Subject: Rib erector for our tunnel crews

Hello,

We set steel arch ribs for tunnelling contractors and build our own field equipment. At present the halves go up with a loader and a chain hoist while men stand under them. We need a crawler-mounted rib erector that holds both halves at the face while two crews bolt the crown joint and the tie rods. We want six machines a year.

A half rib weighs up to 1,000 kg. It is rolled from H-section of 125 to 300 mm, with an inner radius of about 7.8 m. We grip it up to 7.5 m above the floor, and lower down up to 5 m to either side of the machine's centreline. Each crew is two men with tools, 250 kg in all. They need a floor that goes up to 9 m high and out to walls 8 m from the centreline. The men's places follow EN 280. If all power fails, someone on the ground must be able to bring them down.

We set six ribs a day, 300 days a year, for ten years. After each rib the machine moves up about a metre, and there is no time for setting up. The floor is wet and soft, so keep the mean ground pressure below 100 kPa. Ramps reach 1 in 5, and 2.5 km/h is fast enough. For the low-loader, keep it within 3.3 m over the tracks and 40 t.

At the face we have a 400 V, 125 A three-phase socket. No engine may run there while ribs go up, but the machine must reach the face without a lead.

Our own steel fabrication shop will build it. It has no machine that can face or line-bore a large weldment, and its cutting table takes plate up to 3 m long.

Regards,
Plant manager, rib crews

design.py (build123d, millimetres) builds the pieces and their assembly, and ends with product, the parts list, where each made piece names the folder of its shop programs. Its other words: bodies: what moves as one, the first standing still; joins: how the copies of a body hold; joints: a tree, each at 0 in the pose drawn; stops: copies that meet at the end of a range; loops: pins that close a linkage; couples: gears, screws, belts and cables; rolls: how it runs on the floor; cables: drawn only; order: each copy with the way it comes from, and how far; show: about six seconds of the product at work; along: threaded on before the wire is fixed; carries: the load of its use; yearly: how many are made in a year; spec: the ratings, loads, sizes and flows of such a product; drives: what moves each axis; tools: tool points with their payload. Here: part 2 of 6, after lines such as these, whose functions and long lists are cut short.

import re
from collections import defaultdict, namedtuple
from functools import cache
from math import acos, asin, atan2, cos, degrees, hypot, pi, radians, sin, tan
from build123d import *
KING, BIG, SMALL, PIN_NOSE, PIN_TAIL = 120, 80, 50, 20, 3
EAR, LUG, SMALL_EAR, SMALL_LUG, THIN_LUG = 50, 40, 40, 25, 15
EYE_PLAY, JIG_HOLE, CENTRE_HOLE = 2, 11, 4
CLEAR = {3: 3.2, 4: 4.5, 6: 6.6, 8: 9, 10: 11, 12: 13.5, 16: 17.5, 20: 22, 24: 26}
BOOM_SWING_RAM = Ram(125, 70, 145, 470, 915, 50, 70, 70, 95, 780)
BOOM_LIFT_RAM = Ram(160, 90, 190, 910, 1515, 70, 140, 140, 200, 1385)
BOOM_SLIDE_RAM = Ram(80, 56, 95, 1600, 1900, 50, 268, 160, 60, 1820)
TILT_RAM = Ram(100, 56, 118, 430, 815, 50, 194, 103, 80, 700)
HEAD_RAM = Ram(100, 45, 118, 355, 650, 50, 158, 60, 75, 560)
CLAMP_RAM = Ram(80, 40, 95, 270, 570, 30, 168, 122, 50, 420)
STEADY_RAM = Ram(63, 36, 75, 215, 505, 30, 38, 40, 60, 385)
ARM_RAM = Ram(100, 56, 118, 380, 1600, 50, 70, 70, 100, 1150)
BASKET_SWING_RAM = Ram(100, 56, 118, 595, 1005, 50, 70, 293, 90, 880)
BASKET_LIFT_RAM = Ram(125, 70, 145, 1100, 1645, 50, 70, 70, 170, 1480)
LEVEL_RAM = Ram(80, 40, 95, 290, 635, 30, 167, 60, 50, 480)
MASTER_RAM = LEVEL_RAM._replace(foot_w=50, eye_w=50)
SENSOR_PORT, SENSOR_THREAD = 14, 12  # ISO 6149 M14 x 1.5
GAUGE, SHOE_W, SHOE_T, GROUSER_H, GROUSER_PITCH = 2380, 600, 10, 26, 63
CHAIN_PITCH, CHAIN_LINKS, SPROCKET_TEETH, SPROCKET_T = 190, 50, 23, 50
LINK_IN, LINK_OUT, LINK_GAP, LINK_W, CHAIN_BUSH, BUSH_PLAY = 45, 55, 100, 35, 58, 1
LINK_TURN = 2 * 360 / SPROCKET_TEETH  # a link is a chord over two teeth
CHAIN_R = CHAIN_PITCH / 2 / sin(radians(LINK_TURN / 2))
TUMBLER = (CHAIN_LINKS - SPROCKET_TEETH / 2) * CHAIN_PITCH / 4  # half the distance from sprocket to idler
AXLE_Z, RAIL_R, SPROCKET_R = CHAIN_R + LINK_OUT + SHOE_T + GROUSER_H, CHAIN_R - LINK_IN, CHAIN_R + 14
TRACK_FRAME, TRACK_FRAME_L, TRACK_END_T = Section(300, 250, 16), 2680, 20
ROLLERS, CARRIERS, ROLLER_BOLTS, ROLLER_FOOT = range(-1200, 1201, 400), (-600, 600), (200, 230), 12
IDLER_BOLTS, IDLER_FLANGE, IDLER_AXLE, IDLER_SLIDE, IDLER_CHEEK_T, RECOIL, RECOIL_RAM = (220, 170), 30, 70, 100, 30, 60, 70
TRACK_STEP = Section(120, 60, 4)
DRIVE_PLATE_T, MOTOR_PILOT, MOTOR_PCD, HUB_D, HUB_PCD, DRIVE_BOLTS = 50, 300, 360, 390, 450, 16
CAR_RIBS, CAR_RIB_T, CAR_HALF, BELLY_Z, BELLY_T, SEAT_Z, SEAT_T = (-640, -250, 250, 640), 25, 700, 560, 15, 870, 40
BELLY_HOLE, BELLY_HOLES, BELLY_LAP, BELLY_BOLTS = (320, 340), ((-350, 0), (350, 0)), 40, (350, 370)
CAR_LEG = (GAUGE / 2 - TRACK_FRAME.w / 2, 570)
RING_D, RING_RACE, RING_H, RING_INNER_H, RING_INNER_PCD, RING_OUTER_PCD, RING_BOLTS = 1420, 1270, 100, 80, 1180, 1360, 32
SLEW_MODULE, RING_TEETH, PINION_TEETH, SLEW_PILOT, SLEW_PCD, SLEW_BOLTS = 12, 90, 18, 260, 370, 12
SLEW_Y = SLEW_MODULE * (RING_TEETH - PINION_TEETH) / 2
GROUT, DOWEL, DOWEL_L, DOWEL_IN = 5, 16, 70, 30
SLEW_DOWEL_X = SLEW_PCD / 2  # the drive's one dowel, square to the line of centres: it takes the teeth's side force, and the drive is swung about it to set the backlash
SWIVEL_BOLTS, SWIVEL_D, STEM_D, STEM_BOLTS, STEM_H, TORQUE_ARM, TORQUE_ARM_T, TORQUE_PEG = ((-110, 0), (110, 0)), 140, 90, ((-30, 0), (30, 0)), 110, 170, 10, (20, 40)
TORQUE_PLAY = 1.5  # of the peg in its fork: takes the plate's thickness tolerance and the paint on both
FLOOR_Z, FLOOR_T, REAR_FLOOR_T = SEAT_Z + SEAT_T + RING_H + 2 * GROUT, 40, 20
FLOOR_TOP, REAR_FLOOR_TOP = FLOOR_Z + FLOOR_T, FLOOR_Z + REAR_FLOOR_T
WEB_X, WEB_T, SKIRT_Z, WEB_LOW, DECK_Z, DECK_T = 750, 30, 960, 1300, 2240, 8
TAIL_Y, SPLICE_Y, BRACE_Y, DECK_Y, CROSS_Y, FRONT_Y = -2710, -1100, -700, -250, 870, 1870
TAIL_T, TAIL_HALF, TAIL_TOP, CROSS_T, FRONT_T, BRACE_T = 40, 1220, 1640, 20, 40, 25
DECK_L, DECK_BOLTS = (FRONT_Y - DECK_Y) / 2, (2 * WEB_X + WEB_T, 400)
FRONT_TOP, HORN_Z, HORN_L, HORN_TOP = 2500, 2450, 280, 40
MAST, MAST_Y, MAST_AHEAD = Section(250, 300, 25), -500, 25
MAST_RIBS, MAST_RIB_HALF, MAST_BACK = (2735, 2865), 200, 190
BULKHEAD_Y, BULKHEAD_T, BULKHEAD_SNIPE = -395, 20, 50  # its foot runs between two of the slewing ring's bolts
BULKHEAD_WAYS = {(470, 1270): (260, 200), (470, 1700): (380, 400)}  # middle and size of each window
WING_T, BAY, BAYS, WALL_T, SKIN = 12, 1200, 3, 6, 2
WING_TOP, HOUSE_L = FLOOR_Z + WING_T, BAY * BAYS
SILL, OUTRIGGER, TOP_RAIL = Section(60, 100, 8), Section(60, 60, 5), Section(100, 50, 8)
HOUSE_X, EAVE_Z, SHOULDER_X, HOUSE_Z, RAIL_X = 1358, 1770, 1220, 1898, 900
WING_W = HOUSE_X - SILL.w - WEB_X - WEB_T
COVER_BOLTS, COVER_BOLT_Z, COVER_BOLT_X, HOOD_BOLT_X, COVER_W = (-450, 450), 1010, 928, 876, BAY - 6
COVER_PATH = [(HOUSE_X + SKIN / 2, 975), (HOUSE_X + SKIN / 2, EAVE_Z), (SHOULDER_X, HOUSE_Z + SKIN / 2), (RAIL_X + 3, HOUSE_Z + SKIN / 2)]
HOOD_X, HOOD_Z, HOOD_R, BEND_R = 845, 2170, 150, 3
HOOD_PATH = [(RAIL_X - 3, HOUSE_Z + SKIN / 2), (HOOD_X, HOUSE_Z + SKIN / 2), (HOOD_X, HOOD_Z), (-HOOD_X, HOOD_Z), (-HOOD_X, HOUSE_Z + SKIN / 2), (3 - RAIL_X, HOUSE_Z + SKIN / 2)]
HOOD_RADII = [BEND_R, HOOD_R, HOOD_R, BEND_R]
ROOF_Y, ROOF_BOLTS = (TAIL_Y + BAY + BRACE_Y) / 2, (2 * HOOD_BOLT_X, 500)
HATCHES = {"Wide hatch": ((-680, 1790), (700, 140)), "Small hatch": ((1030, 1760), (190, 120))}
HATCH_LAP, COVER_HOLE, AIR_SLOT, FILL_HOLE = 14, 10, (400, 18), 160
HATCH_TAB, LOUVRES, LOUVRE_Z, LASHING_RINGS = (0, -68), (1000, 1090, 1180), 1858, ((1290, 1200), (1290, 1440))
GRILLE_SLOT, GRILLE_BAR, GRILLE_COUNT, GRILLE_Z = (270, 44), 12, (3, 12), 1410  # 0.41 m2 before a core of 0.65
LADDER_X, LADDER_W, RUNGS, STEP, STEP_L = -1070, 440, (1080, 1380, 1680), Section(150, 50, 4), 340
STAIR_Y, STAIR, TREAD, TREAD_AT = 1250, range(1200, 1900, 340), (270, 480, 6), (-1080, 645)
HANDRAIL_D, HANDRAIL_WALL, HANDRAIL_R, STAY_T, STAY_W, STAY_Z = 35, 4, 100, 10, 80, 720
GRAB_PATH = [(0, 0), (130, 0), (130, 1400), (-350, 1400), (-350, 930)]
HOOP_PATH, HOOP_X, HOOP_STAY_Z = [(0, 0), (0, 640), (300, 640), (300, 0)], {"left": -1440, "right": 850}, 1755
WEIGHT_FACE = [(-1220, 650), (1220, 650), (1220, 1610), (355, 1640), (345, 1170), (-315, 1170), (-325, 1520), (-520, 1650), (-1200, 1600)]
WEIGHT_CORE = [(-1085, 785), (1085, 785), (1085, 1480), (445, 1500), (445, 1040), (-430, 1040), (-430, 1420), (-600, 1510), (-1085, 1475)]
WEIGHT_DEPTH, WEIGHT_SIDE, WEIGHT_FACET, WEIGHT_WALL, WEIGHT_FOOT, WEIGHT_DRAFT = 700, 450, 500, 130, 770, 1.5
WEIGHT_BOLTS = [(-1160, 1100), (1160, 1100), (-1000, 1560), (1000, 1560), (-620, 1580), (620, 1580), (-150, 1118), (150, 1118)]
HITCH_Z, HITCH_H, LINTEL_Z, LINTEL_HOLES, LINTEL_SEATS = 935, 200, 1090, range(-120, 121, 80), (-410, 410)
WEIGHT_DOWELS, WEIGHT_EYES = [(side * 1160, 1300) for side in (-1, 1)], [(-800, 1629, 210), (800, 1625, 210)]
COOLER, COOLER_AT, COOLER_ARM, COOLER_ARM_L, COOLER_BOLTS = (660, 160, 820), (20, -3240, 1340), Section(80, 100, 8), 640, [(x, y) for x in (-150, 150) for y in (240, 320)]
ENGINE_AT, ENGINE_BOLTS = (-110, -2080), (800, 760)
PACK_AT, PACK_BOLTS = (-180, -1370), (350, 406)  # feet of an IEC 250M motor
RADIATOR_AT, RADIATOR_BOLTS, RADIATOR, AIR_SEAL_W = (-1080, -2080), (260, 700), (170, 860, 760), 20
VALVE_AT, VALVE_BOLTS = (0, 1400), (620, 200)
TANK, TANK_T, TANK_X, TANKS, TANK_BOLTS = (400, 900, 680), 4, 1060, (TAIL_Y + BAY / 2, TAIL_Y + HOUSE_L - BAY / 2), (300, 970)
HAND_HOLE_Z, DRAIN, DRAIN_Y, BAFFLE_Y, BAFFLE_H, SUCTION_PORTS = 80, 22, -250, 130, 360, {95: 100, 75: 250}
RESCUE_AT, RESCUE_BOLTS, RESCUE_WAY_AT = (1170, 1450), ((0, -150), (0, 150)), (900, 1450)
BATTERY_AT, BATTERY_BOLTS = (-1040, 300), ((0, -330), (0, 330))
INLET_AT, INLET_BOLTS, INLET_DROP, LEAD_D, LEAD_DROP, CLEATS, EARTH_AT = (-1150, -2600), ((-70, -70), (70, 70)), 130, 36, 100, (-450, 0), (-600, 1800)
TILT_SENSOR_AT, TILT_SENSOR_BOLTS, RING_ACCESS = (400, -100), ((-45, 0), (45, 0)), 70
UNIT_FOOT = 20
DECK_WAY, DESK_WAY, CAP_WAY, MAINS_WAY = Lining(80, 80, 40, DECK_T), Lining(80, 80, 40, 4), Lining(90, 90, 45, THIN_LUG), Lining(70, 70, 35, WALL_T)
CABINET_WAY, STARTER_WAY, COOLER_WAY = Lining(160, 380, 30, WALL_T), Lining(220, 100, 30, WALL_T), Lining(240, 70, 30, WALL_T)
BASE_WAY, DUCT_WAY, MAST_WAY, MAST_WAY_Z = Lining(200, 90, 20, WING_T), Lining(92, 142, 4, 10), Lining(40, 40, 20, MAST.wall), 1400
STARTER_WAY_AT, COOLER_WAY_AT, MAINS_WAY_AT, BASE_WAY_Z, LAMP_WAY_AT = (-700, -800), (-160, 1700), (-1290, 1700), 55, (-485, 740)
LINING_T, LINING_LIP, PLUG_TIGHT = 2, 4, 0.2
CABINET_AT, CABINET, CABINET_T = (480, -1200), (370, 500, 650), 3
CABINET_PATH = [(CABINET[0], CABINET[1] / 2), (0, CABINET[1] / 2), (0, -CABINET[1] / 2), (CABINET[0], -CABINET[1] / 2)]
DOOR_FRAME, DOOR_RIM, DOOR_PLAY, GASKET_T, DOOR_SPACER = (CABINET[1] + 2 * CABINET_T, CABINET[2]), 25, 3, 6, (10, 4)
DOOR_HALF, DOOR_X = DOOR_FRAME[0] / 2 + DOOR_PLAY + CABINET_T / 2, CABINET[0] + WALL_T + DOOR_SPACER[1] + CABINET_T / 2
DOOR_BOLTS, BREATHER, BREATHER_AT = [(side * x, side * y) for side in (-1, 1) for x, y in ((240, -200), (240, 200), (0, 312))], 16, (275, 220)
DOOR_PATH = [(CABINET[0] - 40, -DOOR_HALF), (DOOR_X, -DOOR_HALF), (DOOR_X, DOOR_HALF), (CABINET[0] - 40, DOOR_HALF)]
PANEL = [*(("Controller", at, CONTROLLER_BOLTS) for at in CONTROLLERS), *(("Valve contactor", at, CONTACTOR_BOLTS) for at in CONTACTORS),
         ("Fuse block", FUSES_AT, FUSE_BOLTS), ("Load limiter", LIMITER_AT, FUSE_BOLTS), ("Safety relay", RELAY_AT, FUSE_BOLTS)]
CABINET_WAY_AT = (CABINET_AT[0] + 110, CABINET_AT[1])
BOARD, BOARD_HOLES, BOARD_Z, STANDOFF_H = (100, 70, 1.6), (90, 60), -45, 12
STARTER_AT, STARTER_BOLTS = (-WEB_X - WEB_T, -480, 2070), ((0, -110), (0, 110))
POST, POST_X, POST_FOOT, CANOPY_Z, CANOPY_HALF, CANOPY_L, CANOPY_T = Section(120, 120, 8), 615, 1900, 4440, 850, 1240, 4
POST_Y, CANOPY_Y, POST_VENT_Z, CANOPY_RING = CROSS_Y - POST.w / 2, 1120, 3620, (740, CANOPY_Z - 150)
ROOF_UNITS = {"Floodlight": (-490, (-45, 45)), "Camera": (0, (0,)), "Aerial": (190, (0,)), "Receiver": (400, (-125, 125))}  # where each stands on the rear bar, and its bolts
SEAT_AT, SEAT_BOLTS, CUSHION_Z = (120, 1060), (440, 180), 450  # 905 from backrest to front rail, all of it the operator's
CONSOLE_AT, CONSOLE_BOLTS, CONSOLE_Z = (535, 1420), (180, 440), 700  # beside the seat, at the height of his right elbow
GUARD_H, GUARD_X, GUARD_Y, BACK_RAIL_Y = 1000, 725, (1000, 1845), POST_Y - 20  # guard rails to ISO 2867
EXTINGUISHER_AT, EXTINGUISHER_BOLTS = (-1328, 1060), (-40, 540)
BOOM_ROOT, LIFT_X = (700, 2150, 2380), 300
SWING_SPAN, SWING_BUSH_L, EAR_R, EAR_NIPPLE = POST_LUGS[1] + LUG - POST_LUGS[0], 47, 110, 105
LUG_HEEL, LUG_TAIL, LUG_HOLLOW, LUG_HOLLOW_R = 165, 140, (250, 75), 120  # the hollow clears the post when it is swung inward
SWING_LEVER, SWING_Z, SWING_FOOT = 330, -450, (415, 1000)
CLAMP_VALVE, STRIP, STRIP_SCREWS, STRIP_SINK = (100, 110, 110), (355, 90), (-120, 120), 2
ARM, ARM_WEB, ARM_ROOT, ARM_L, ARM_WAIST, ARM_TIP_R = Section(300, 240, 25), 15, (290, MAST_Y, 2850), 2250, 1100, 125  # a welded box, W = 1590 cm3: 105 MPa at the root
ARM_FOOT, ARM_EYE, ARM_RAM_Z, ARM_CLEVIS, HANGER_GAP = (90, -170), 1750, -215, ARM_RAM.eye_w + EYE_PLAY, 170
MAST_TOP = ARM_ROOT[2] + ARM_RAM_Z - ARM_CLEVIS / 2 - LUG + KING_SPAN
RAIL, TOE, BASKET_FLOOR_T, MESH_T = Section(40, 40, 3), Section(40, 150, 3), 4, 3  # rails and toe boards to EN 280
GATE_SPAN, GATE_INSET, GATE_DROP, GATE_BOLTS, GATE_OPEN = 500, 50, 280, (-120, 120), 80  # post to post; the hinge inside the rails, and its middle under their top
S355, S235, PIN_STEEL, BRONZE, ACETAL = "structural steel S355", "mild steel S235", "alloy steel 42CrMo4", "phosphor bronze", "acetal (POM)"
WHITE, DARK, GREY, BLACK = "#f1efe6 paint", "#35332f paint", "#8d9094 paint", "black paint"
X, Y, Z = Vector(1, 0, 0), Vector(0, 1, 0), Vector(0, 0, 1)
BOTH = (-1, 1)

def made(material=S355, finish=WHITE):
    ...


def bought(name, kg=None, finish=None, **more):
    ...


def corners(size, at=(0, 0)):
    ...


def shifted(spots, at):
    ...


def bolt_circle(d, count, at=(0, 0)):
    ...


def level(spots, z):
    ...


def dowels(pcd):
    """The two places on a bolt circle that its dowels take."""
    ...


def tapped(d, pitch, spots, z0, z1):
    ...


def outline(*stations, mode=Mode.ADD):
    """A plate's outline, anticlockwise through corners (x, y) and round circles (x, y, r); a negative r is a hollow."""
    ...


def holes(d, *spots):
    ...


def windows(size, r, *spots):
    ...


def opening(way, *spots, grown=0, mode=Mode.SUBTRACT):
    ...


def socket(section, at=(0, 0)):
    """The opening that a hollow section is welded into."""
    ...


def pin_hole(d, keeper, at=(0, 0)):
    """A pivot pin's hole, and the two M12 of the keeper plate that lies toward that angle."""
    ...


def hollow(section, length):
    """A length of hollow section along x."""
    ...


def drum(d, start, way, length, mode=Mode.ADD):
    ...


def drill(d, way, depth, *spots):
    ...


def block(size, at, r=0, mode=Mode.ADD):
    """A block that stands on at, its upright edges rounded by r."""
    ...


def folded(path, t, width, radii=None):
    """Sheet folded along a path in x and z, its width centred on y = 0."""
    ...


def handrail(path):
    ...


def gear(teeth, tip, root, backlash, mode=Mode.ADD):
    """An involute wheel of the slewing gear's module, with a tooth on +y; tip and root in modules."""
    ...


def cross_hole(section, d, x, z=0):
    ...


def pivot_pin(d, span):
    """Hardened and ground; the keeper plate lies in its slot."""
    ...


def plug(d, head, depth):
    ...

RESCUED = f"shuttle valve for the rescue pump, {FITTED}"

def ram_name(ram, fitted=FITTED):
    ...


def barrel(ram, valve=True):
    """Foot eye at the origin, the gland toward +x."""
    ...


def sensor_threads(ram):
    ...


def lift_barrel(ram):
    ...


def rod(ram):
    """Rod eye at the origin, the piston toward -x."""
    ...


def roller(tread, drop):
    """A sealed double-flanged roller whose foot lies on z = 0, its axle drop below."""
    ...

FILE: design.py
@made(PIN_STEEL, "steel")
def make_pivot_pin_50x199():
    return pivot_pin(50, 199)


@made(PIN_STEEL, "steel")
def make_pivot_pin_50x250():
    return pivot_pin(50, 250)


@made(PIN_STEEL, "steel")
def make_pivot_pin_50x305():
    return pivot_pin(50, 305)


@made(PIN_STEEL, "steel")
def make_pivot_pin_50x375():
    return pivot_pin(50, 375)


@made(PIN_STEEL, "steel")
def make_pivot_pin_50x455():
    return pivot_pin(50, 455)


@made(PIN_STEEL, "steel")
def make_pivot_pin_80x195():
    return pivot_pin(80, 195)


@made(PIN_STEEL, "steel")
def make_pivot_pin_80x337():
    return pivot_pin(80, 337)


@made(PIN_STEEL, "steel")
def make_pivot_pin_120x535():
    return pivot_pin(120, 535)


@bought(ram_name(BOOM_SWING_RAM), 48, WHITE)
def make_boom_swing_barrel():
    return barrel(BOOM_SWING_RAM)


@bought(ram_name(BOOM_SWING_RAM), 28, "chrome")
def make_boom_swing_rod():
    return rod(BOOM_SWING_RAM)


@bought(ram_name(BOOM_LIFT_RAM), 140, WHITE, threads=sensor_threads(BOOM_LIFT_RAM))
def make_boom_lift_barrel():
    return lift_barrel(BOOM_LIFT_RAM)


@bought(ram_name(BOOM_LIFT_RAM), 85, "chrome")
def make_boom_lift_rod():
    return rod(BOOM_LIFT_RAM)


@bought(ram_name(BOOM_SLIDE_RAM), 42, WHITE)
def make_boom_slide_barrel():
    return barrel(BOOM_SLIDE_RAM)


@bought(ram_name(BOOM_SLIDE_RAM), 42, "chrome")
def make_boom_slide_rod():
    return rod(BOOM_SLIDE_RAM)


@bought(ram_name(TILT_RAM), 34, WHITE)
def make_tilt_barrel():
    return barrel(TILT_RAM)


@bought(ram_name(TILT_RAM), 18, "chrome")
def make_tilt_rod():
    return rod(TILT_RAM)


@bought(ram_name(HEAD_RAM), 26, WHITE)
def make_head_barrel():
    return barrel(HEAD_RAM)


@bought(ram_name(HEAD_RAM), 13, "chrome")
def make_head_rod():
    return rod(HEAD_RAM)


@bought(ram_name(CLAMP_RAM), 12, WHITE)
def make_clamp_barrel():
    """Its foot is a block that holds the counterbalance cartridge, with both ports toward the guide's cap."""
    with BuildPart() as part:
        add(barrel(CLAMP_RAM, valve=False))
        Box(*CLAMP_VALVE)
        drill(CLAMP_RAM.pin, Y, CLAMP_RAM.foot_w, (0, -CLAMP_RAM.foot_w / 2, 0))
        with BuildSketch(Plane.XY.offset(CLAMP_VALVE[2] / 2)):
            with Locations((-30, 0)):
                RegularPolygon(13, 6)
        extrude(amount=22)
        drill(13, X, 12, *[(-CLAMP_VALVE[0] / 2, side * 12, 0) for side in BOTH])
    return part.part


@bought(ram_name(CLAMP_RAM), 8, "chrome")
def make_clamp_rod():
    return rod(CLAMP_RAM)


@bought(ram_name(STEADY_RAM), 7, WHITE)
def make_steady_barrel():
    return barrel(STEADY_RAM)


@bought(ram_name(STEADY_RAM), 4, "chrome")
def make_steady_rod():
    return rod(STEADY_RAM)


@bought(ram_name(ARM_RAM), 48, WHITE)
def make_arm_barrel():
    return barrel(ARM_RAM)


@bought(ram_name(ARM_RAM), 33, "chrome")
def make_arm_rod():
    return rod(ARM_RAM)


@bought(ram_name(BASKET_SWING_RAM), 32, WHITE)
def make_basket_swing_barrel():
    return barrel(BASKET_SWING_RAM)


@bought(ram_name(BASKET_SWING_RAM), 30, "chrome")
def make_basket_swing_rod():
    return rod(BASKET_SWING_RAM)


@bought(ram_name(BASKET_LIFT_RAM, RESCUED), 78, WHITE, threads=sensor_threads(BASKET_LIFT_RAM))
def make_basket_lift_barrel():
    return lift_barrel(BASKET_LIFT_RAM)


@bought(ram_name(BASKET_LIFT_RAM, RESCUED), 50, "chrome")
def make_basket_lift_rod():
    return rod(BASKET_LIFT_RAM)


@bought(ram_name(LEVEL_RAM), 14, WHITE)
def make_level_barrel():
    return barrel(LEVEL_RAM)


@bought(ram_name(LEVEL_RAM), 8, "chrome")
def make_level_rod():
    return rod(LEVEL_RAM)


@bought(ram_name(MASTER_RAM, "and port reliefs"), 12, WHITE)
def make_master_barrel():
    return barrel(MASTER_RAM)


@bought(ram_name(MASTER_RAM, "and port reliefs"), 8, "chrome")
def make_master_rod():
    return rod(MASTER_RAM)


@bought("pressure transducer 40 MPa, two channels, PL d, 24 V, CAN, M14 x 1.5", 0.12, "stainless steel", threads=[{"male": True, "d": SENSOR_PORT, "pitch": 1.5, "from": [0, 0, 0], "to": [0, 0, -SENSOR_THREAD]}])
def make_pressure_sensor():
    with BuildPart() as part:
        with BuildSketch():
            RegularPolygon(11, 6, major_radius=False)
        extrude(amount=12)
        drum(20, (0, 0, 0), Z, 45)
        drum(12, (0, 0, 0), Z, 58)
        drum(SENSOR_PORT, (0, 0, 0), -Z, SENSOR_THREAD)
    return part.part


# ---- Undercarriage

def chain_place(run):
    """The place on the chain's pin line, run from the rear tangent of the ground run: y along it, z inward."""
    straight, half = 2 * TUMBLER, CHAIN_LINKS * CHAIN_PITCH / 2
    lap, run = divmod(run, half)
    return Rot(180 * lap, 0, 0) * Pos(0, min(run, straight) - TUMBLER, 0) * Rot(max(run - straight, 0) / CHAIN_PITCH * LINK_TURN, 0, 0) * Pos(0, 0, -CHAIN_R)


def track_shoe():
    with BuildPart() as part:
        with BuildSketch(Plane.YZ):
            with Locations((0, -LINK_OUT - SHOE_T)):
                Rectangle(CHAIN_PITCH - 4, SHOE_T + 2, align=(Align.CENTER, Align.MIN))
                with GridLocations(GROUSER_PITCH, 0, 3, 1):
                    Trapezoid(26, GROUSER_H, 76, rotation=180, align=(Align.CENTER, Align.MIN))
        extrude(amount=SHOE_W / 2, both=True)
    return part.part


@bought("track chain, 190 pitch x 50 links, with 600 triple-grouser shoes", 1400, "#4a4846 paint")
def make_track():
    with BuildPart() as part:
        for side in BOTH:
            with BuildSketch(Plane.YZ.offset(side * LINK_GAP / 2)):
                SlotCenterToCenter(2 * TUMBLER, 2 * (CHAIN_R + LINK_OUT))
                SlotCenterToCenter(2 * TUMBLER, 2 * RAIL_R, mode=Mode.SUBTRACT)
            extrude(amount=side * LINK_W)
        with Locations(*[chain_place((k + 0.5) * CHAIN_PITCH) for k in range(CHAIN_LINKS)]):
            Cylinder(CHAIN_BUSH / 2, LINK_GAP, rotation=(0, 90, 0))
        shoe = track_shoe()
        with Locations(*[chain_place(k * CHAIN_PITCH) for k in range(CHAIN_LINKS)]):
            add(shoe)
    return part.part


@made("wear steel 450 HB", DARK)
def make_sprocket():
    """The chain's bushes lie in every second gap."""
    with BuildPart() as part:
        with BuildSketch():
            Circle(SPROCKET_R)
            with PolarLocations(CHAIN_R, SPROCKET_TEETH, start_angle=-90):
                outline((BUSH_PLAY, 0, CHAIN_BUSH / 2 + BUSH_PLAY), (30, -52), (30, 52), mode=Mode.SUBTRACT)
            holes(HUB_D + 2, (0, 0))
            holes(CLEAR[20], *bolt_circle(HUB_PCD, DRIVE_BOLTS))
        extrude(amount=SPROCKET_T)
    return part.part


TRAVEL_DRIVE = "travel drive: two-speed hydraulic piston motor with disc brake in a planetary gearbox, 35 kNm"


@bought(TRAVEL_DRIVE, 130, DARK, threads=tapped(20, 2.5, bolt_circle(MOTOR_PCD, DRIVE_BOLTS), 0, 35))
def make_travel_motor():
    with BuildPart() as part:
        drum(MOTOR_PILOT - 2, (0, 0, 0), -Z, 150)
        block((220, 160, 90), (0, 0, -240), 20)
        drum(MOTOR_PCD + 50, (0, 0, 0), Z, 35)
        drum(240, (0, 0, 35), Z, 250)
        drill(20, Z, 35, *level(bolt_circle(MOTOR_PCD, DRIVE_BOLTS), 0))
    return part.part


@bought(TRAVEL_DRIVE, 170, DARK, threads=tapped(20, 2.5, bolt_circle(HUB_PCD, DRIVE_BOLTS), 125, 90))
def make_travel_hub():
    with BuildPart() as part:
        drum(HUB_D, (0, 0, 35.5), Z, 360)
        chamfer(part.edges().sort_by(Axis.Z)[-1], 25)
        drum(HUB_PCD + 50, (0, 0, 90), Z, 35)
        drill(240.2, Z, 250, (0, 0, 35.5))
        drill(20, Z, 35, *level(bolt_circle(HUB_PCD, DRIVE_BOLTS), 90))
    return part.part


IDLER_UNIT = "front idler with yoke, grease tensioner and recoil spring, 130 kN preload"
IDLER_BACK = TUMBLER - TRACK_FRAME_L / 2 - TRACK_END_T


@bought(IDLER_UNIT, 90, DARK)
def make_recoil_unit():
    """Spring and grease cylinder, which bear on the track frame's end and push the yoke's ram."""
    with BuildPart() as part:
        block((280, IDLER_FLANGE, 230), (0, IDLER_FLANGE / 2 - IDLER_BACK, -115))
        drum(180, (0, -IDLER_BACK, 0), -Y, 600)
        drill(RECOIL_RAM + 0.2, -Y, 300, (0, IDLER_FLANGE - IDLER_BACK, 0))
        drill(CLEAR[16], Y, IDLER_FLANGE, *[(x, -IDLER_BACK, z) for x, z in corners(IDLER_BOLTS)])
    return part.part


@bought(IDLER_UNIT, 50, DARK)
def make_idler_yoke():
    with BuildPart() as part:
        back = IDLER_BACK - IDLER_FLANGE - RECOIL
        drum(IDLER_AXLE, (-125, 0, 0), X, 250)
        for side in BOTH:
            block((40, back + 60, 110), (side * 105.5, 30 - back / 2, -55))
            block((2 * IDLER_CHEEK_T, 200, IDLER_SLIDE), (side * TRACK_FRAME.w / 2, -15, -IDLER_SLIDE / 2))
            block((28, 200, IDLER_SLIDE + 50), (side * (TRACK_FRAME.w / 2 - 15.5), -15, -IDLER_SLIDE / 2 - 25))
        block((251, 44, 110), (0, 22 - back, -55))
        drum(RECOIL_RAM, (0, -back, 0), -Y, 280)
    return part.part


@bought(IDLER_UNIT, 120, DARK)
def make_idler():
    with BuildPart() as part:
        rails = LINK_GAP / 2 + LINK_W
        drum(2 * RAIL_R - 0.4, (-rails, 0, 0), X, 2 * rails)
        drum(2 * RAIL_R + 26, (-45, 0, 0), X, 90)
        for side in BOTH:
            drill(500, X * -side, 60, (side * rails, 0, 0))
        drum(180, (-rails, 0, 0), X, 2 * rails)
        drill(IDLER_AXLE + 0.2, X, 2 * rails, (-rails, 0, 0))
    return part.part


@bought("sealed track roller for 190 pitch chain", 38, DARK)
def make_track_roller():
    return roller(150, RAIL_R - TRACK_FRAME.h / 2 - 75)


@bought("sealed carrier roller for 190 pitch chain", 22, DARK)
def make_carrier_roller():
    return roller(120, RAIL_R - TRACK_FRAME.h / 2 - 60)


@made(S355, DARK)
def make_track_frame():
    with BuildPart() as part:
        hollow(TRACK_FRAME, TRACK_FRAME_L)
        for way, stations in ((Z, ROLLERS), (-Z, CARRIERS)):
            drill(16, way, TRACK_FRAME.wall, *[Vector(TRACK_FRAME_L / 2 + y + v, u) - way * TRACK_FRAME.h / 2 for y in stations for u, v in corners(ROLLER_BOLTS)])
    return part.part


@made(S355, DARK)
def make_track_frame_end():
    with BuildPart() as part:
        with BuildSketch():
            RectangleRounded(TRACK_FRAME.w, TRACK_FRAME.h, 2 * TRACK_FRAME.wall)
            holes(184, (0, 0))
            holes(16, *corners(IDLER_BOLTS))
        extrude(amount=TRACK_END_T)
    return part.part


@made(S355, DARK)
def make_idler_cheek():
    """The idler's yoke slides in its fork, which carries the ground load."""
    with BuildPart() as part:
        with BuildSketch():
            half = [(-850, 90), (-450, 120), (-220, 180), (90, 130), (90, IDLER_SLIDE / 2 + 1.5), (-180, IDLER_SLIDE / 2 + 1.5)]
            outline(*[(y, -z) for y, z in half], *half[::-1])
        extrude(amount=IDLER_CHEEK_T)
    return part.part


@made(S235, DARK)
def make_track_step():
    with BuildPart() as part:
        hollow(TRACK_STEP, STEP_L)
    return part.part


@made(S355, DARK)
def make_drive_plate():
    with BuildPart() as part:
        with BuildSketch():
            outline((0, 0, 260), (900, -90), (900, 90))
            holes(MOTOR_PILOT, (0, 0))
            holes(CLEAR[20], *bolt_circle(MOTOR_PCD, DRIVE_BOLTS))
        extrude(amount=DRIVE_PLATE_T)
    return part.part


@made(S355, DARK)
def make_car_rib():
    with BuildPart() as part:
        with BuildSketch():
            half = [(CAR_HALF + 20, BELLY_Z), (880, 345), (CAR_LEG[0], 345), CAR_LEG, (CAR_HALF, SEAT_Z)]
            outline(*half, *[(-x, z) for x, z in half[::-1]])
            windows((300, 120), 50, (0, 700))
        extrude(amount=CAR_RIB_T)
    return part.part


@made(S355, DARK)
def make_car_web():
    with BuildPart() as part:
        with BuildSketch():
            Rectangle(2 * CAR_RIBS[2] - CAR_RIB_T, SEAT_Z - BELLY_Z, align=(Align.CENTER, Align.MIN))
        extrude(amount=CAR_RIB_T)
    return part.part


@made(S355, DARK)
def make_belly_plate():
    with BuildPart() as part:
        with BuildSketch():
            Rectangle(2 * CAR_HALF, 2 * CAR_RIBS[-1] + 80)
            holes(SWIVEL_D + 20, (0, 0))
            holes(12, *SWIVEL_BOLTS)
            windows(BELLY_HOLE, 60, *BELLY_HOLES)
            holes(10, *[spot for at in BELLY_HOLES for spot in corners(BELLY_BOLTS, at)])
        extrude(amount=BELLY_T)
    return part.part


@made(S235, DARK)
def make_belly_cover():
    """Shuts a hand hole beside the rotary joint, through which its lower hoses are tightened"""
    with BuildPart() as part:
        with BuildSketch():
            RectangleRounded(*[size + 2 * BELLY_LAP for size in BELLY_HOLE], 25)
            holes(CLEAR[10], *corners(BELLY_BOLTS))
        extrude(amount=WALL_T)
    return part.part


@made(S355, DARK)
def make_leg_plate():
    with BuildPart() as part:
        with BuildSketch():
            Rectangle(hypot(CAR_LEG[0] - CAR_HALF, SEAT_Z - CAR_LEG[1]), 2 * CAR_RIBS[-1] + 80, align=(Align.MIN, Align.CENTER))
        extrude(amount=BELLY_T)
    return part.part


@made(S355, DARK)
def make_ring_seat():
    with BuildPart() as part:
        with BuildSketch():
            RectangleRounded(2 * CAR_HALF, 2 * CAR_HALF, 120)
            holes(800, (0, 0))
            holes(24, *bolt_circle(RING_INNER_PCD, RING_BOLTS))
            holes(DOWEL, *dowels(RING_INNER_PCD))
        extrude(amount=SEAT_T)
    return part.part


SLEWING_RING = "four-point ball slewing bearing 1420, inner teeth module 12 x 90"
SLEW_DRIVE = "slew drive: hydraulic piston motor with disc brake and planetary gearbox, 12 kNm, pinion module 12 x 18"
SWIVEL = "hydraulic rotary joint, six ways, with slew angle encoder"


@bought(SLEWING_RING, 190, "steel")
def make_slewing_ring_inner():
    with BuildPart() as part:
        with BuildSketch():
            Circle(RING_RACE / 2 - 0.1)
            gear(RING_TEETH, 1.25, 0.7, -1, mode=Mode.SUBTRACT)
            holes(CLEAR[24], *bolt_circle(RING_INNER_PCD, RING_BOLTS))
            holes(DOWEL, *dowels(RING_INNER_PCD))
        extrude(amount=RING_INNER_H)
        with BuildSketch(Plane.XY.offset(35)):
            Circle(RING_RACE / 2 + 12)
            Circle(RING_RACE / 2 - 12, mode=Mode.SUBTRACT)
        extrude(amount=24)
    return part.part


@bought(SLEWING_RING, 200, DARK, threads=tapped(24, 3, bolt_circle(RING_OUTER_PCD, RING_BOLTS), RING_H, RING_H - 50))
def make_slewing_ring_outer():
    with BuildPart() as part:
        drum(RING_D, (0, 0, 10), Z, RING_H - 10)
        drill(RING_RACE + 0.2, Z, RING_H, (0, 0, 0))
        drill(RING_RACE + 24.4, Z, 24.1, (0, 0, 34.9))
        drill(24, -Z, 50, *level(bolt_circle(RING_OUTER_PCD, RING_BOLTS), RING_H))
        drill(DOWEL, -Z, DOWEL_IN, *level(dowels(RING_OUTER_PCD), RING_H))
    return part.part


GROUT_NAME = "steel-filled epoxy grout for slewing bearings, 130 MPa"


def ring_bed(outer, inner, pcd):
    """No machine here faces a weldment of this size: the ring is levelled on resin, which sets to its own flatness before the bolts are tightened"""
    with BuildPart() as part:
        with BuildSketch():
            Circle(outer / 2)
            holes(inner, (0, 0))
            holes(CLEAR[24], *bolt_circle(pcd, RING_BOLTS))
            holes(DOWEL, *dowels(pcd))
        extrude(amount=GROUT)
    return part.part


@bought(f"{GROUT_NAME}, 1.3 l", 2.3, "grey plastic", material="epoxy resin")
def make_lower_ring_bed():
    return ring_bed(RING_RACE, 2 * RING_INNER_PCD - RING_RACE + 40, RING_INNER_PCD)


@bought(f"{GROUT_NAME}, 1.5 l", 2.6, "grey plastic", material="epoxy resin")
def make_upper_ring_bed():
    return ring_bed(RING_D, RING_RACE + 10, RING_OUTER_PCD)


@bought(SLEW_DRIVE, 190, GREY)
def make_slew_motor():
    """From the flange up: three planetary stages of 100:1 in all, a 45 cc piston motor with its brake, and the valve block.
    At 21 MPa that is 150 N m x 100 x 0.8 = 12 kNm at the pinion, and 60 at the ring; 11 l/min slew 3 degrees a second"""
    with BuildPart() as part:
        drum(SLEW_PILOT - 2, (0, 0, 0), -Z, FLOOR_T)
        drum(SLEW_PCD + 50, (0, 0, 0), Z, 30)
        drum(300, (0, 0, 30), Z, 300)
        drum(210, (0, 0, 330), Z, 180)
        block((220, 170, 90), (0, 0, 510), 15)
        drill(100.2, Z, 200, (0, 0, -FLOOR_T))
        drill(140.2, Z, 40.2, (0, 0, 119.9))
        drill(CLEAR[20], Z, 30, *level(bolt_circle(SLEW_PCD, SLEW_BOLTS), 0))
        drill(DOWEL, Z, 30, (SLEW_DOWEL_X, 0, 0))
    return part.part


@bought(SLEW_DRIVE, 35, "steel")
def make_slew_pinion():
    with BuildPart() as part:
        with BuildSketch(Plane.XY.offset(5 - FLOOR_T - RING_H)):
            gear(PINION_TEETH, 1, 1, 1)
        extrude(amount=RING_INNER_H)
        drum(100, (0, 0, 120), -Z, 180)
        drum(140, (0, 0, 120), Z, 40)
    return part.part


@bought(SWIVEL, 30, GREY)
def make_swivel_body():
    """Bolted under the belly plate, through which the whole joint is drawn for repair."""
    with BuildPart() as part:
        block((270, 180, UNIT_FOOT), (0, 0, -UNIT_FOOT), 30)
        drum(SWIVEL_D, (0, 0, 0), Z, 310)
        drill(STEM_D + 0.2, Z, 260, (0, 0, 50))
        drill(STEM_D + 14.2, Z, 10.4, (0, 0, 49.8))
        drill(CLEAR[12], -Z, UNIT_FOOT, *level(SWIVEL_BOLTS, 0))
    return part.part


@bought(SWIVEL, 20, GREY, threads=tapped(10, 1.5, STEM_BOLTS, 0, -20))
def make_swivel_stem():
    with BuildPart() as part:
        length = FLOOR_TOP + STEM_H - BELLY_Z + BELLY_T - 50
        drum(STEM_D, (0, 0, 0), -Z, length)
        drum(STEM_D + 14, (0, 0, -length), Z, 10)  # thrust ring
        drill(10, -Z, 20, *level(STEM_BOLTS, 0))
    return part.part


@made()
def make_torque_arm():
    """Turns the rotary joint's stem with the house; its fork slides on the peg, so that no run-out reaches the seals."""
    with BuildPart() as part:
        with BuildSketch():
            outline((0, 0, STEM_D / 2 + 5), (25, TORQUE_ARM + 20, 5), (-25, TORQUE_ARM + 20, 5))
            windows((TORQUE_PEG[0] + TORQUE_PLAY, TORQUE_PEG[1] + 20), 2, (0, TORQUE_ARM))
            holes(24, (0, 0))
            holes(CLEAR[10], *STEM_BOLTS)
        extrude(amount=TORQUE_ARM_T)
    return part.part


@made()
def make_torque_peg():
    with BuildPart() as part:
        with BuildSketch():
            Rectangle(TORQUE_PEG[1], STEM_H + 2 * TORQUE_ARM_T, align=(Align.CENTER, Align.MIN))
        extrude(amount=TORQUE_PEG[0])
    return part.part


# ---- Upper frame, MAG welded. Floors and webs are spliced to suit the cutting table

@made()
def make_front_floor():
    with BuildPart() as part:
        with BuildSketch():
            outline((-WEB_X, SPLICE_Y), (WEB_X, SPLICE_Y), (WEB_X, FRONT_Y), (-WEB_X, FRONT_Y))
            holes(CLEAR[24], *bolt_circle(RING_OUTER_PCD, RING_BOLTS))
            holes(SLEW_PILOT, (0, SLEW_Y))
            holes(20, *bolt_circle(SLEW_PCD, SLEW_BOLTS, (0, SLEW_Y)))
            holes(DOWEL, *dowels(RING_OUTER_PCD), (SLEW_DOWEL_X, SLEW_Y))  # reamed together with ring and drive, once the backlash is set
            holes(STEM_D + 20, (0, 0))
            holes(RING_ACCESS, (-RING_INNER_PCD / 2, 0))  # slewed over each inner bolt of the ring in turn, it lets the socket in
            holes(8, *shifted(TILT_SENSOR_BOLTS, TILT_SENSOR_AT))
            holes(12, *corners(VALVE_BOLTS, VALVE_AT))
        extrude(amount=FLOOR_T)
    return part.part


@made()
def make_rear_floor():
    with BuildPart() as part:
        with BuildSketch():
            outline((-WEB_X, TAIL_Y), (WEB_X, TAIL_Y), (WEB_X, SPLICE_Y), (-WEB_X, SPLICE_Y))
            windows((500, 360), 60, ENGINE_AT)
            holes(16, *corners(ENGINE_BOLTS, ENGINE_AT), *corners(PACK_BOLTS, PACK_AT))
        extrude(amount=REAR_FLOOR_T)
    return part.part


@made()
def make_front_web():
    with BuildPart() as part:
        with BuildSketch():
            outline((SPLICE_Y, SKIRT_Z), (FRONT_Y, SKIRT_Z), (FRONT_Y, HORN_Z), (FRONT_Y - HORN_TOP, HORN_Z), (FRONT_Y - HORN_L, DECK_Z), (BRACE_Y, DECK_Z), (BRACE_Y, 1750), (SPLICE_Y, WEB_LOW))
            windows((800, 460), 150, (200, 1520))
            holes(10, EARTH_AT, *shifted(STARTER_BOLTS, STARTER_AT[1:]))
        extrude(amount=WEB_T)
        drill(10, -Y, 25, *[(POST_Y + side * DECK_L / 2 + end * DECK_BOLTS[1] / 2, DECK_Z, WEB_T / 2) for side in BOTH for end in BOTH])
    return part.part


@made()
def make_rear_web():
    with BuildPart() as part:
        with BuildSketch():
            outline((TAIL_Y, SKIRT_Z), (SPLICE_Y, SKIRT_Z), (SPLICE_Y, WEB_LOW), (TAIL_Y + 250, WEB_LOW), (TAIL_Y, TAIL_TOP))
        extrude(amount=WEB_T)
    return part.part


@made()
def make_front_plate():
    """Carries both catcher booms; their swing cylinders and hoses pass through it."""
    with BuildPart() as part:
        with BuildSketch():
            outline((-880, FLOOR_Z), (880, FLOOR_Z), (840, FRONT_TOP - 40, 40), (-840, FRONT_TOP - 40, 40))
            windows((320, 240), 40, *[(side * SWING_FOOT[0], BOOM_ROOT[2] + SWING_Z) for side in BOTH])
            windows((420, 200), 80, (0, 1350))
        extrude(amount=FRONT_T)
    return part.part


@made()
def make_cross_plate():
    with BuildPart() as part:
        with BuildSketch():
            outline((-WEB_X, FLOOR_TOP), (WEB_X, FLOOR_TOP), (WEB_X, DECK_Z), (-WEB_X, DECK_Z))
            windows((1100, 340), 100, (0, 1320))
            windows((400, 240), 80, (0, 2000))
        extrude(amount=CROSS_T)
    return part.part


@made()
def make_tail_plate():
    with BuildPart() as part:
        with BuildSketch():
            outline((-TAIL_HALF, SKIRT_Z), (TAIL_HALF, SKIRT_Z), (TAIL_HALF, TAIL_TOP), (-TAIL_HALF, TAIL_TOP))
            holes(CLEAR[24], *WEIGHT_BOLTS)
            holes(DOWEL, *WEIGHT_DOWELS)
        extrude(amount=TAIL_T)
    return part.part


@made()
def make_mast():
    with BuildPart() as part:
        hollow(MAST, MAST_TOP - FLOOR_TOP)
        cross_hole(MAST, MAST_WAY.w, MAST_WAY_Z - FLOOR_TOP)
    return part.part


@made()
def make_mast_brace():
    with BuildPart() as part:
        with BuildSketch():
            outline((-WEB_X, BRACE_Y), (WEB_X, BRACE_Y), (WEB_X, DECK_Y), (-WEB_X, DECK_Y))
            socket(MAST, (0, MAST_Y + MAST_AHEAD))
            windows((120, 160), 50, *[(side * 260, MAST_Y - 60) for side in BOTH])
        extrude(amount=BRACE_T)
    return part.part

@made()
def make_mast_bulkhead():
    """One on each side takes a basket's side moment from the mast into floor, brace and web"""
    with BuildPart() as part:
        with BuildSketch() as plate:
            outline((MAST.w / 2, FLOOR_TOP), (WEB_X, FLOOR_TOP), (WEB_X, DECK_Z - BRACE_T), (MAST.w / 2, DECK_Z - BRACE_T))
            chamfer(plate.vertices(), BULKHEAD_SNIPE)
            for at, size in BULKHEAD_WAYS.items():
                windows(size, 90, at)
        extrude(amount=BULKHEAD_T)
    return part.part


def mast_collar(*front):
    """A plate round the mast that holds the king pins of both arms."""
    outline((ARM_ROOT[0], 0, 130), *front, (-ARM_ROOT[0], 0, 130), (-110, 40 - MAST_BACK, 40), (110, 40 - MAST_BACK, 40))
    socket(MAST, (0, MAST_AHEAD))


@made()
def make_mast_plate():
    with BuildPart() as part:
        with BuildSketch():
            mast_collar((110, 200, 40), (-110, 200, 40))
            for side in BOTH:
                pin_hole(KING, 90, (side * ARM_ROOT[0], 0))
        extrude(amount=LUG)
    return part.part


@made()
def make_mast_shelf():
    """Carries the arms, and the feet of their cylinders."""
    with BuildPart() as part:
        with BuildSketch():
            feet = [(side * ARM_FOOT[0], ARM_FOOT[1] - MAST_Y) for side in (1, -1)]
            mast_collar((225, 245, -60), *[(*foot, 60) for foot in feet], (-225, 245, -60))
            holes(KING, *[(side * ARM_ROOT[0], 0) for side in BOTH])
            holes(ARM_RAM.pin, *feet)
            holes(JIG_HOLE, *corners((2 * ARM_ROOT[0], 190)))
        extrude(amount=LUG)
    return part.part


@made()
def make_mast_rib():
    """Stiffens the back of the mast between plate and shelf."""
    with BuildPart() as part:
        with BuildSketch():
            outline((20 - MAST_RIB_HALF, 20 - MAST_BACK, 20), (MAST_RIB_HALF - 20, 20 - MAST_BACK, 20), (MAST.w / 2 + 10, -90), (-MAST.w / 2 - 10, -90))
            socket(MAST, (0, MAST_AHEAD))
        extrude(amount=BRACE_T)
    return part.part


@made()
def make_mast_lug():
    with BuildPart() as part:
        with BuildSketch():
            face = MAST_Y + MAST_AHEAD + MAST.h / 2
            outline((-75, face), (75, face), (*ARM_FOOT, 60), (-ARM_FOOT[0], ARM_FOOT[1], 60))
            holes(ARM_RAM.pin, *[(side * ARM_FOOT[0], ARM_FOOT[1]) for side in BOTH])
        extrude(amount=SMALL_LUG)
    return part.part


@made()
def make_boom_lug():
    """Its tail meets that of the other boom's lug: together they are a rib across the front plate, which takes the side load of a swung boom"""
    with BuildPart() as part:
        with BuildSketch():
            back, middle = FRONT_Y + FRONT_T - BOOM_ROOT[1], BOOM_ROOT[0]
            outline((-LUG_HEEL, back), (middle, back), (middle, back + LUG_TAIL), (*LUG_HOLLOW, -LUG_HOLLOW_R), (0, 0, EAR_R))
            pin_hole(BIG, -90)
            holes(JIG_HOLE, (-85, -20), (85, -20), (0, -190), (500, -190))
        extrude(amount=LUG)
    return part.part


@made()
def make_swing_lug():
    """A shelf that takes the swing cylinder's force into the web."""
    with BuildPart() as part:
        with BuildSketch():
            back, front, web = CROSS_Y + CROSS_T - SWING_FOOT[1], FRONT_Y - SWING_FOOT[1], WEB_X - SWING_FOOT[0]
            outline((-130, back), (web, back), (web, front), (web - 100, front), (105, 85), (0, 0, 65))
            holes(BOOM_SWING_RAM.pin, (0, 0))
        extrude(amount=SMALL_LUG)
    return part.part


@made()
def make_cooler_arm():
    with BuildPart() as part:
        hollow(COOLER_ARM, COOLER_ARM_L)
        drill(8, -Z, COOLER_ARM.wall, *[(TAIL_Y - TAIL_T - COOLER_AT[1] - y, 0, COOLER_ARM.h / 2) for x, y in COOLER_BOLTS if x > 0])
    return part.part


def weight_plan(inset, z):
    """The counterweight's three facets seen from above, at height z."""
    with BuildSketch(Plane.XZ.offset(-z)) as plan:
        half = [(TAIL_HALF + 10, -10), (TAIL_HALF + 10, WEIGHT_SIDE - inset), (WEIGHT_FACET, WEIGHT_DEPTH - inset)]
        outline(*half, *[(-x, y) for x, y in half[::-1]])
    return plan.sketch


def weight_hollow():
    with BuildPart() as part:
        with BuildSketch():
            outline(*WEIGHT_CORE)
        extrude(amount=WEIGHT_DEPTH, taper=2)
        loft([weight_plan(WEIGHT_WALL, z) for z in (650, 1700)], mode=Mode.INTERSECT)
        fillet(part.edges().filter_by_position(Axis.Z, 1, WEIGHT_DEPTH), 30)
    return part.part


def weight_shell():
    with BuildPart() as part:
        with BuildSketch():
            outline(*WEIGHT_FACE)
        extrude(amount=WEIGHT_DEPTH + 10, taper=WEIGHT_DRAFT)
        loft([weight_plan(70, 640), weight_plan(0, WEIGHT_FOOT), weight_plan(0, 1700)], ruled=True, mode=Mode.INTERSECT)
        fillet(part.edges().filter_by_position(Axis.Z, 1, WEIGHT_DEPTH), 15)
        for width, depth, spots in ((940, 35, [0]), (110, 150, [-405, 405]), (44, 70, [-145, 145])):  # towing recess, chain ways and slots
            with BuildSketch(Plane.XY.offset(WEIGHT_DEPTH)):
                with Locations(*[(x, HITCH_Z) for x in spots]):
                    RectangleRounded(width, HITCH_H - depth / 5, 15)
            extrude(amount=-depth, taper=3, mode=Mode.SUBTRACT)
        with BuildSketch(Plane.XY.offset(WEIGHT_DEPTH)):  # reflector seats
            with Locations(*[(x, LINTEL_Z) for x in LINTEL_SEATS]):
                RectangleRounded(130, 70, 15)
        extrude(amount=-8, taper=10, mode=Mode.SUBTRACT)
        with BuildSketch(Plane.XY.offset(WEIGHT_DEPTH)):  # lashing socket
            with Locations((990, 960)):
                Circle(45)
        extrude(amount=-210, taper=3, mode=Mode.SUBTRACT)
    return part.part


@made("cast steel")
def make_counterweight():
    """Open toward the frame; z points to the rear, y up. Cast in steel, as the foundry pours no iron this thick"""
    with BuildPart() as part:
        add(weight_shell())
        add(weight_hollow(), mode=Mode.SUBTRACT)
        drill(24, Z, 55, *level(WEIGHT_BOLTS, 0))
        drill(CLEAR[DOWEL], Z, DOWEL_L - DOWEL_IN + 5, *level(WEIGHT_DOWELS, 0))
        drill(24, -Y, 65, *WEIGHT_EYES)  # for two swivel lifting points, one on each side
        drill(12, -Z, 25, *[(x, LINTEL_Z, WEIGHT_DEPTH) for x in LINTEL_HOLES])
    return part.part


# ---- House

def wing(start):
    """Half the length of the left side floor."""
    outline((-HOUSE_X + SILL.w, start), (-WEB_X - WEB_T, start), (-WEB_X - WEB_T, start + HOUSE_L / 2), (-HOUSE_X + SILL.w, start + HOUSE_L / 2))


def hatch_bolts(name):
    return [(side * (HATCHES[name][1][0] / 2 - HATCH_LAP), 0) for side in BOTH] + [HATCH_TAB] * (name == "Small hatch")


def bays():
    return [TAIL_Y + BAY * (k + 0.5) for k in range(BAYS)]


def roof_bolts():
    return [x + v for x, bolts in ROOF_UNITS.values() for v in bolts]


@made()
def make_rear_wing():
    """Drilled for either side."""
    with BuildPart() as part:
        with BuildSketch():
            wing(TAIL_Y)
            holes(12, *corners(RADIATOR_BOLTS, RADIATOR_AT), *corners(TANK_BOLTS, (-TANK_X, TANKS[0])), *shifted(INLET_BOLTS, INLET_AT))
            holes(60, (-TANK_X, TANKS[0] + DRAIN_Y))
        extrude(amount=WING_T)
    return part.part


@made()
def make_front_wing():
    """Drilled for either side."""
    with BuildPart() as part:
        with BuildSketch():
            wing(TAIL_Y + HOUSE_L / 2)
            holes(12, *shifted(BATTERY_BOLTS, BATTERY_AT), *corners(TANK_BOLTS, (-TANK_X, TANKS[1])))
            holes(60, (-TANK_X, TANKS[1] + DRAIN_Y))
        extrude(amount=WING_T)
    return part.part


@made()
def make_outrigger():
    with BuildPart() as part:
        hollow(OUTRIGGER, WING_W)
    return part.part


@made()
def make_sill():
    with BuildPart() as part:
        hollow(SILL, HOUSE_L)
        drill(8, Y, SILL.wall, *[(y + v - TAIL_Y, -SILL.w / 2, COVER_BOLT_Z - SKIRT_Z - SILL.h / 2) for y in bays() for v in COVER_BOLTS])
    return part.part


def top_rail(hand):
    with BuildPart() as part:
        hollow(TOP_RAIL, HOUSE_L)
        spots = [(COVER_BOLT_X, y + v) for y in bays() for v in COVER_BOLTS] + [(HOOD_BOLT_X, bays()[0] + v) for v in COVER_BOLTS] + corners(ROOF_BOLTS, (0, ROOF_Y))[2:]
        drill(8, -Z, TOP_RAIL.wall, *[(y - TAIL_Y, hand * (x - RAIL_X), TOP_RAIL.h / 2) for x, y in spots])
    return part.part


@made()
def make_left_top_rail():
    return top_rail(1)


@made()
def make_right_top_rail():
    return top_rail(-1)


@made()
def make_house_post():
    with BuildPart() as part:
        hollow(OUTRIGGER, HOUSE_Z - TOP_RAIL.h - WING_TOP)
    return part.part


@made(S235)
def make_rear_wall():
    with BuildPart() as part:
        with BuildSketch():
            half = [(TAIL_HALF, TAIL_TOP), (TAIL_HALF, SKIRT_Z), (HOUSE_X + SKIN, SKIRT_Z), (HOUSE_X + SKIN, EAVE_Z), (SHOULDER_X, HOUSE_Z)]
            outline(*half, *[(-x, z) for x, z in half[::-1]])
            for name, (at, size) in HATCHES.items():
                windows((size[0] - 4 * HATCH_LAP, size[1] - 2 * HATCH_LAP), 10, at)
                holes(6, *shifted(hatch_bolts(name), at))
            windows((60, 24), 10, *[(x, LOUVRE_Z) for x in LOUVRES])
            opening(COOLER_WAY, COOLER_WAY_AT)
            opening(MAINS_WAY, MAINS_WAY_AT)
            holes(6, *[(EXTINGUISHER_AT[0], EXTINGUISHER_AT[1] + z) for z in EXTINGUISHER_BOLTS])
        extrude(amount=WALL_T)
    return part.part


@made(S235)
def make_wide_hatch():
    with BuildPart() as part:
        with BuildSketch():
            RectangleRounded(*HATCHES["Wide hatch"][1], 15)
            holes(CLEAR[6], *hatch_bolts("Wide hatch"))
        extrude(amount=CABINET_T)
    return part.part


@made(S235)
def make_small_hatch():
    with BuildPart() as part:
        with BuildSketch():
            RectangleRounded(*HATCHES["Small hatch"][1], 15)
            with Locations(HATCH_TAB):
                Circle(HATCH_LAP)
            holes(CLEAR[6], *hatch_bolts("Small hatch"))
        extrude(amount=CABINET_T)
    return part.part


@made(S235)
def make_front_wall():
    with BuildPart() as part:
        with BuildSketch():
            outline((WEB_X + WEB_T, SKIRT_Z), (HOUSE_X + SKIN, SKIRT_Z), (HOUSE_X + SKIN, EAVE_Z), (SHOULDER_X, HOUSE_Z), (WEB_X + WEB_T, HOUSE_Z))
        extrude(amount=WALL_T)
    return part.part


@made(S235)
def make_pump_wall():
    """The right front wall."""
    with BuildPart() as part:
        add(make_front_wall())
        drill(MAINS_WAY.w, Z, WALL_T, (*RESCUE_WAY_AT, 0))
        drill(8, Z, WALL_T, *level(shifted(RESCUE_BOLTS, RESCUE_AT), 0))
    return part.part


@made(S235)
def make_gutter_strip():
    """Closes the house between web and top rail."""
    with BuildPart() as part:
        with BuildSketch():
            Rectangle(RAIL_X - TOP_RAIL.w / 2 - WEB_X - WEB_T, TAIL_Y + HOUSE_L - BRACE_Y, align=Align.MIN)
        extrude(amount=WALL_T)
    return part.part


def side_cover(slot, pitch, count, at):
    with BuildPart() as part:
        folded(COVER_PATH, SKIN, COVER_W)
        with BuildSketch(Plane.YZ.offset(HOUSE_X)):  # air slots
            with Locations(at), GridLocations(*pitch, *count):
                SlotOverall(*slot)
        extrude(amount=SKIN, mode=Mode.SUBTRACT)
        drill(FILL_HOLE, Z, SKIN, (TANK_X, 0, HOUSE_Z))  # over the fillers, the radiator cap and the battery isolator
        drill(COVER_HOLE, X, SKIN, *[(HOUSE_X, y, COVER_BOLT_Z) for y in COVER_BOLTS])
        drill(COVER_HOLE, Z, SKIN, *[(COVER_BOLT_X, y, HOUSE_Z) for y in COVER_BOLTS])
    return part.part


@made(S235)
def make_side_cover():
    return side_cover(AIR_SLOT, (460, 55), (2, 7), (0, 1480))


@made(S235)
def make_grille_cover():
    """The radiator draws 3 m3/s through it, at 7 m/s."""
    return side_cover(GRILLE_SLOT, [size + GRILLE_BAR for size in GRILLE_SLOT], GRILLE_COUNT, (bays()[0] - RADIATOR_AT[1], GRILLE_Z))


@made(S235)
def make_air_baffle():
    """One on each side of the radiator keeps the engine's hot air from its intake"""
    with BuildPart() as part:
        with BuildSketch():
            sill, top = (SILL.w - HOUSE_X, SKIRT_Z + SILL.h), HOUSE_Z - SKIN
            outline((sill[0], WING_TOP), (RADIATOR_AT[0], WING_TOP), (RADIATOR_AT[0], top), (SKIN - SHOULDER_X, top), (SKIN - HOUSE_X, EAVE_Z - SKIN), (SKIN - HOUSE_X, sill[1]), sill)
            opening(MAINS_WAY, MAINS_WAY_AT)
        extrude(amount=WALL_T)
    return part.part


@bought("self-adhesive foam seal 20 x 120, cut to 860", 0.1, "black rubber", material="foam")
def make_air_seal():
    """Squeezed between the radiator's top and the cover."""
    with BuildPart() as part:
        block((AIR_SEAL_W, RADIATOR[1], HOUSE_Z - WING_TOP - UNIT_FOOT - RADIATOR[2]), (0, 0, 0))
    return part.part


@made(S235, GREY)
def make_tread_plate():
    """Where the ladder lands on the house; it has gritted paint, like steps and deck."""
    with BuildPart() as part:
        block(TREAD, (0, 0, 0), 15)
    return part.part


@made(S235)
def make_hood():
    with BuildPart() as part:
        folded(HOOD_PATH, SKIN, COVER_W, HOOD_RADII)
        with BuildSketch(Plane.XY.offset(HOOD_Z)):  # air slots
            with GridLocations(70, 460, 12, 2):
                SlotOverall(*AIR_SLOT, rotation=90)
        extrude(amount=SKIN, both=True, mode=Mode.SUBTRACT)
        drill(COVER_HOLE, Z, SKIN, *[(side * HOOD_BOLT_X, y, HOUSE_Z) for side in BOTH for y in COVER_BOLTS])
    return part.part


@made(S235)
def make_hood_end():
    with BuildPart() as part:
        with BuildSketch():
            x, z = HOOD_X - SKIN / 2, HOOD_Z - SKIN / 2
            outline((-x, HOUSE_Z + SKIN), (x, HOUSE_Z + SKIN), (x - HOOD_R - 1, z - HOOD_R - 1, HOOD_R + 1), (HOOD_R + 1 - x, z - HOOD_R - 1, HOOD_R + 1))
        extrude(amount=SKIN)
    return part.part


@made(S235)
def make_house_roof():
    with BuildPart() as part:
        with BuildSketch():
            with Locations((0, ROOF_Y)):
                Rectangle(2 * RAIL_X - 6, BRACE_Y - TAIL_Y - BAY - 4)
            holes(COVER_HOLE, *corners(ROOF_BOLTS, (0, ROOF_Y)))
            opening(CABINET_WAY, CABINET_WAY_AT)
            opening(STARTER_WAY, STARTER_WAY_AT)
            holes(130, (-620, -1380))  # exhaust
        extrude(amount=WALL_T)
    return part.part


@made(S235)
def make_cabinet():
    """Its y stands upright."""
    with BuildPart() as part:
        folded(CABINET_PATH, CABINET_T, CABINET[2])
        drill(CLEAR[6], X, CABINET_T, *[(-CABINET_T / 2, up + v, -across) for _, (across, up), bolts in PANEL for v in bolts])
        drill(4.2, X, CABINET_T, *[(-CABINET_T / 2, up, across) for across, up in corners(BOARD_HOLES, (0, BOARD_Z))])
        drill(BREATHER, Z, CABINET_T, (*BREATHER_AT, (CABINET[1] - CABINET_T) / 2))
    return part.part


def door_rim(inset, hole, t):
    with BuildPart() as part:
        with BuildSketch():
            Rectangle(*[size - 2 * inset for size in DOOR_FRAME])
            windows([size - 2 * DOOR_RIM for size in DOOR_FRAME], 10, (0, 0))
            holes(hole, *DOOR_BOLTS)
        extrude(amount=t)
    return part.part


@made(S235)
def make_cabinet_frame():
    """Welded all round to shell, top and roof, it gives the door's gasket a flat seat"""
    return door_rim(0, 6, WALL_T)


@made("foam", "black rubber")
def make_door_gasket():
    """Closed-cell foam, drawn at its free thickness: the door squeezes it by a third, down to the spacers"""
    return door_rim(3, DOOR_SPACER[0], GASKET_T)


@bought("spacer sleeve 6.4 x 10 x 4", 0.0015, "zinc steel")
def make_door_spacer():
    with BuildPart() as part:
        drum(DOOR_SPACER[0], (0, 0, 0), Z, DOOR_SPACER[1])
        drill(6.4, Z, DOOR_SPACER[1], (0, 0, 0))
    return part.part


@bought("push-in breather plug 16 with membrane", 0.003, "#8d9094 plastic", material="HDPE")
def make_breather():
    return plug(BREATHER + PLUG_TIGHT, BREATHER + 10, 8)


@made(S235)
def make_cabinet_door():
    with BuildPart() as part:
        folded(DOOR_PATH, CABINET_T, CABINET[2] - 4)
        drill(7.5, X, CABINET_T, *[(DOOR_X - CABINET_T / 2, up, across) for across, up in DOOR_BOLTS])
    return part.part


@made(S235)
def make_cabinet_top():
    with BuildPart() as part:
        with BuildSketch():
            RectangleRounded(CABINET[0] + 40, CABINET[1] + 30, 10)
        extrude(amount=CABINET_T)
    return part.part


@made(S235)
def make_grab_rail():
    with BuildPart() as part:
        handrail(GRAB_PATH)
    return part.part


@made(S235)
def make_rail_stay():
    with BuildPart() as part:
        with BuildSketch():
            Rectangle(GRAB_PATH[1][0] - HANDRAIL_D / 2, STAY_W, align=(Align.MIN, Align.CENTER))
        extrude(amount=STAY_T)
    return part.part


@made(S235)
def make_hoop_rail():
    with BuildPart() as part:
        handrail(HOOP_PATH)
    return part.part


@made(S235)
def make_hoop_bar():
    with BuildPart() as part:
        with BuildSketch():
            Rectangle(HOOP_PATH[-1][0] - HANDRAIL_D, HANDRAIL_D, align=(Align.MIN, Align.CENTER))
        extrude(amount=STAY_T)
    return part.part


@made(S235)
def make_step():
    with BuildPart() as part:
        hollow(STEP, STEP_L)
    return part.part


def half_deck(end):
    """The half of the deck behind the canopy's posts, or before them."""
    middle = (0, POST_Y + end * DECK_L / 2)
    with Locations(middle):
        Rectangle(2 * (WEB_X + WEB_T), DECK_L - 2)
    windows((POST.w + 10, POST.h + 10), 10, *[(side * POST_X, POST_Y) for side in BOTH])
    holes(CLEAR[10], *corners(DECK_BOLTS, middle))


@made(S235, GREY)
def make_deck_plate():
    with BuildPart() as part:
        with BuildSketch():
            half_deck(-1)
            opening(DECK_WAY, LAMP_WAY_AT)
        extrude(amount=DECK_T)
    return part.part


@made(S235, GREY)
def make_station_plate():
    """The operator's floor, railed off from the deck that the basket arms sweep."""
    with BuildPart() as part:
        with BuildSketch():
            half_deck(1)
            windows((2 * WEB_T + 4, 2 * HORN_L + 10), 10, *[(side * (WEB_X + WEB_T), FRONT_Y) for side in BOTH])
            holes(8, *corners(SEAT_BOLTS, SEAT_AT), *corners(CONSOLE_BOLTS, CONSOLE_AT))
            opening(DECK_WAY, SEAT_AT, CONSOLE_AT)
        extrude(amount=DECK_T)
    return part.part


@made(S235)
def make_deck_post():
    return gate_post(GUARD_H)


@made(S235)
def make_front_rail():
    with BuildPart() as part:
        hollow(RAIL, 2 * GUARD_X - RAIL.w)
    return part.part


@made(S235)
def make_side_rail():
    with BuildPart() as part:
        hollow(RAIL, GUARD_Y[1] - GUARD_Y[0] - RAIL.w)
    return part.part


@made(S235)
def make_corner_rail():
    with BuildPart() as part:
        hollow(RAIL, GUARD_Y[1] - GUARD_Y[0] - GATE_SPAN - RAIL.w)
    return part.part


@made(S235)
def make_back_rail():
    with BuildPart() as part:
        hollow(RAIL, 2 * POST_X - POST.w)
    return part.part
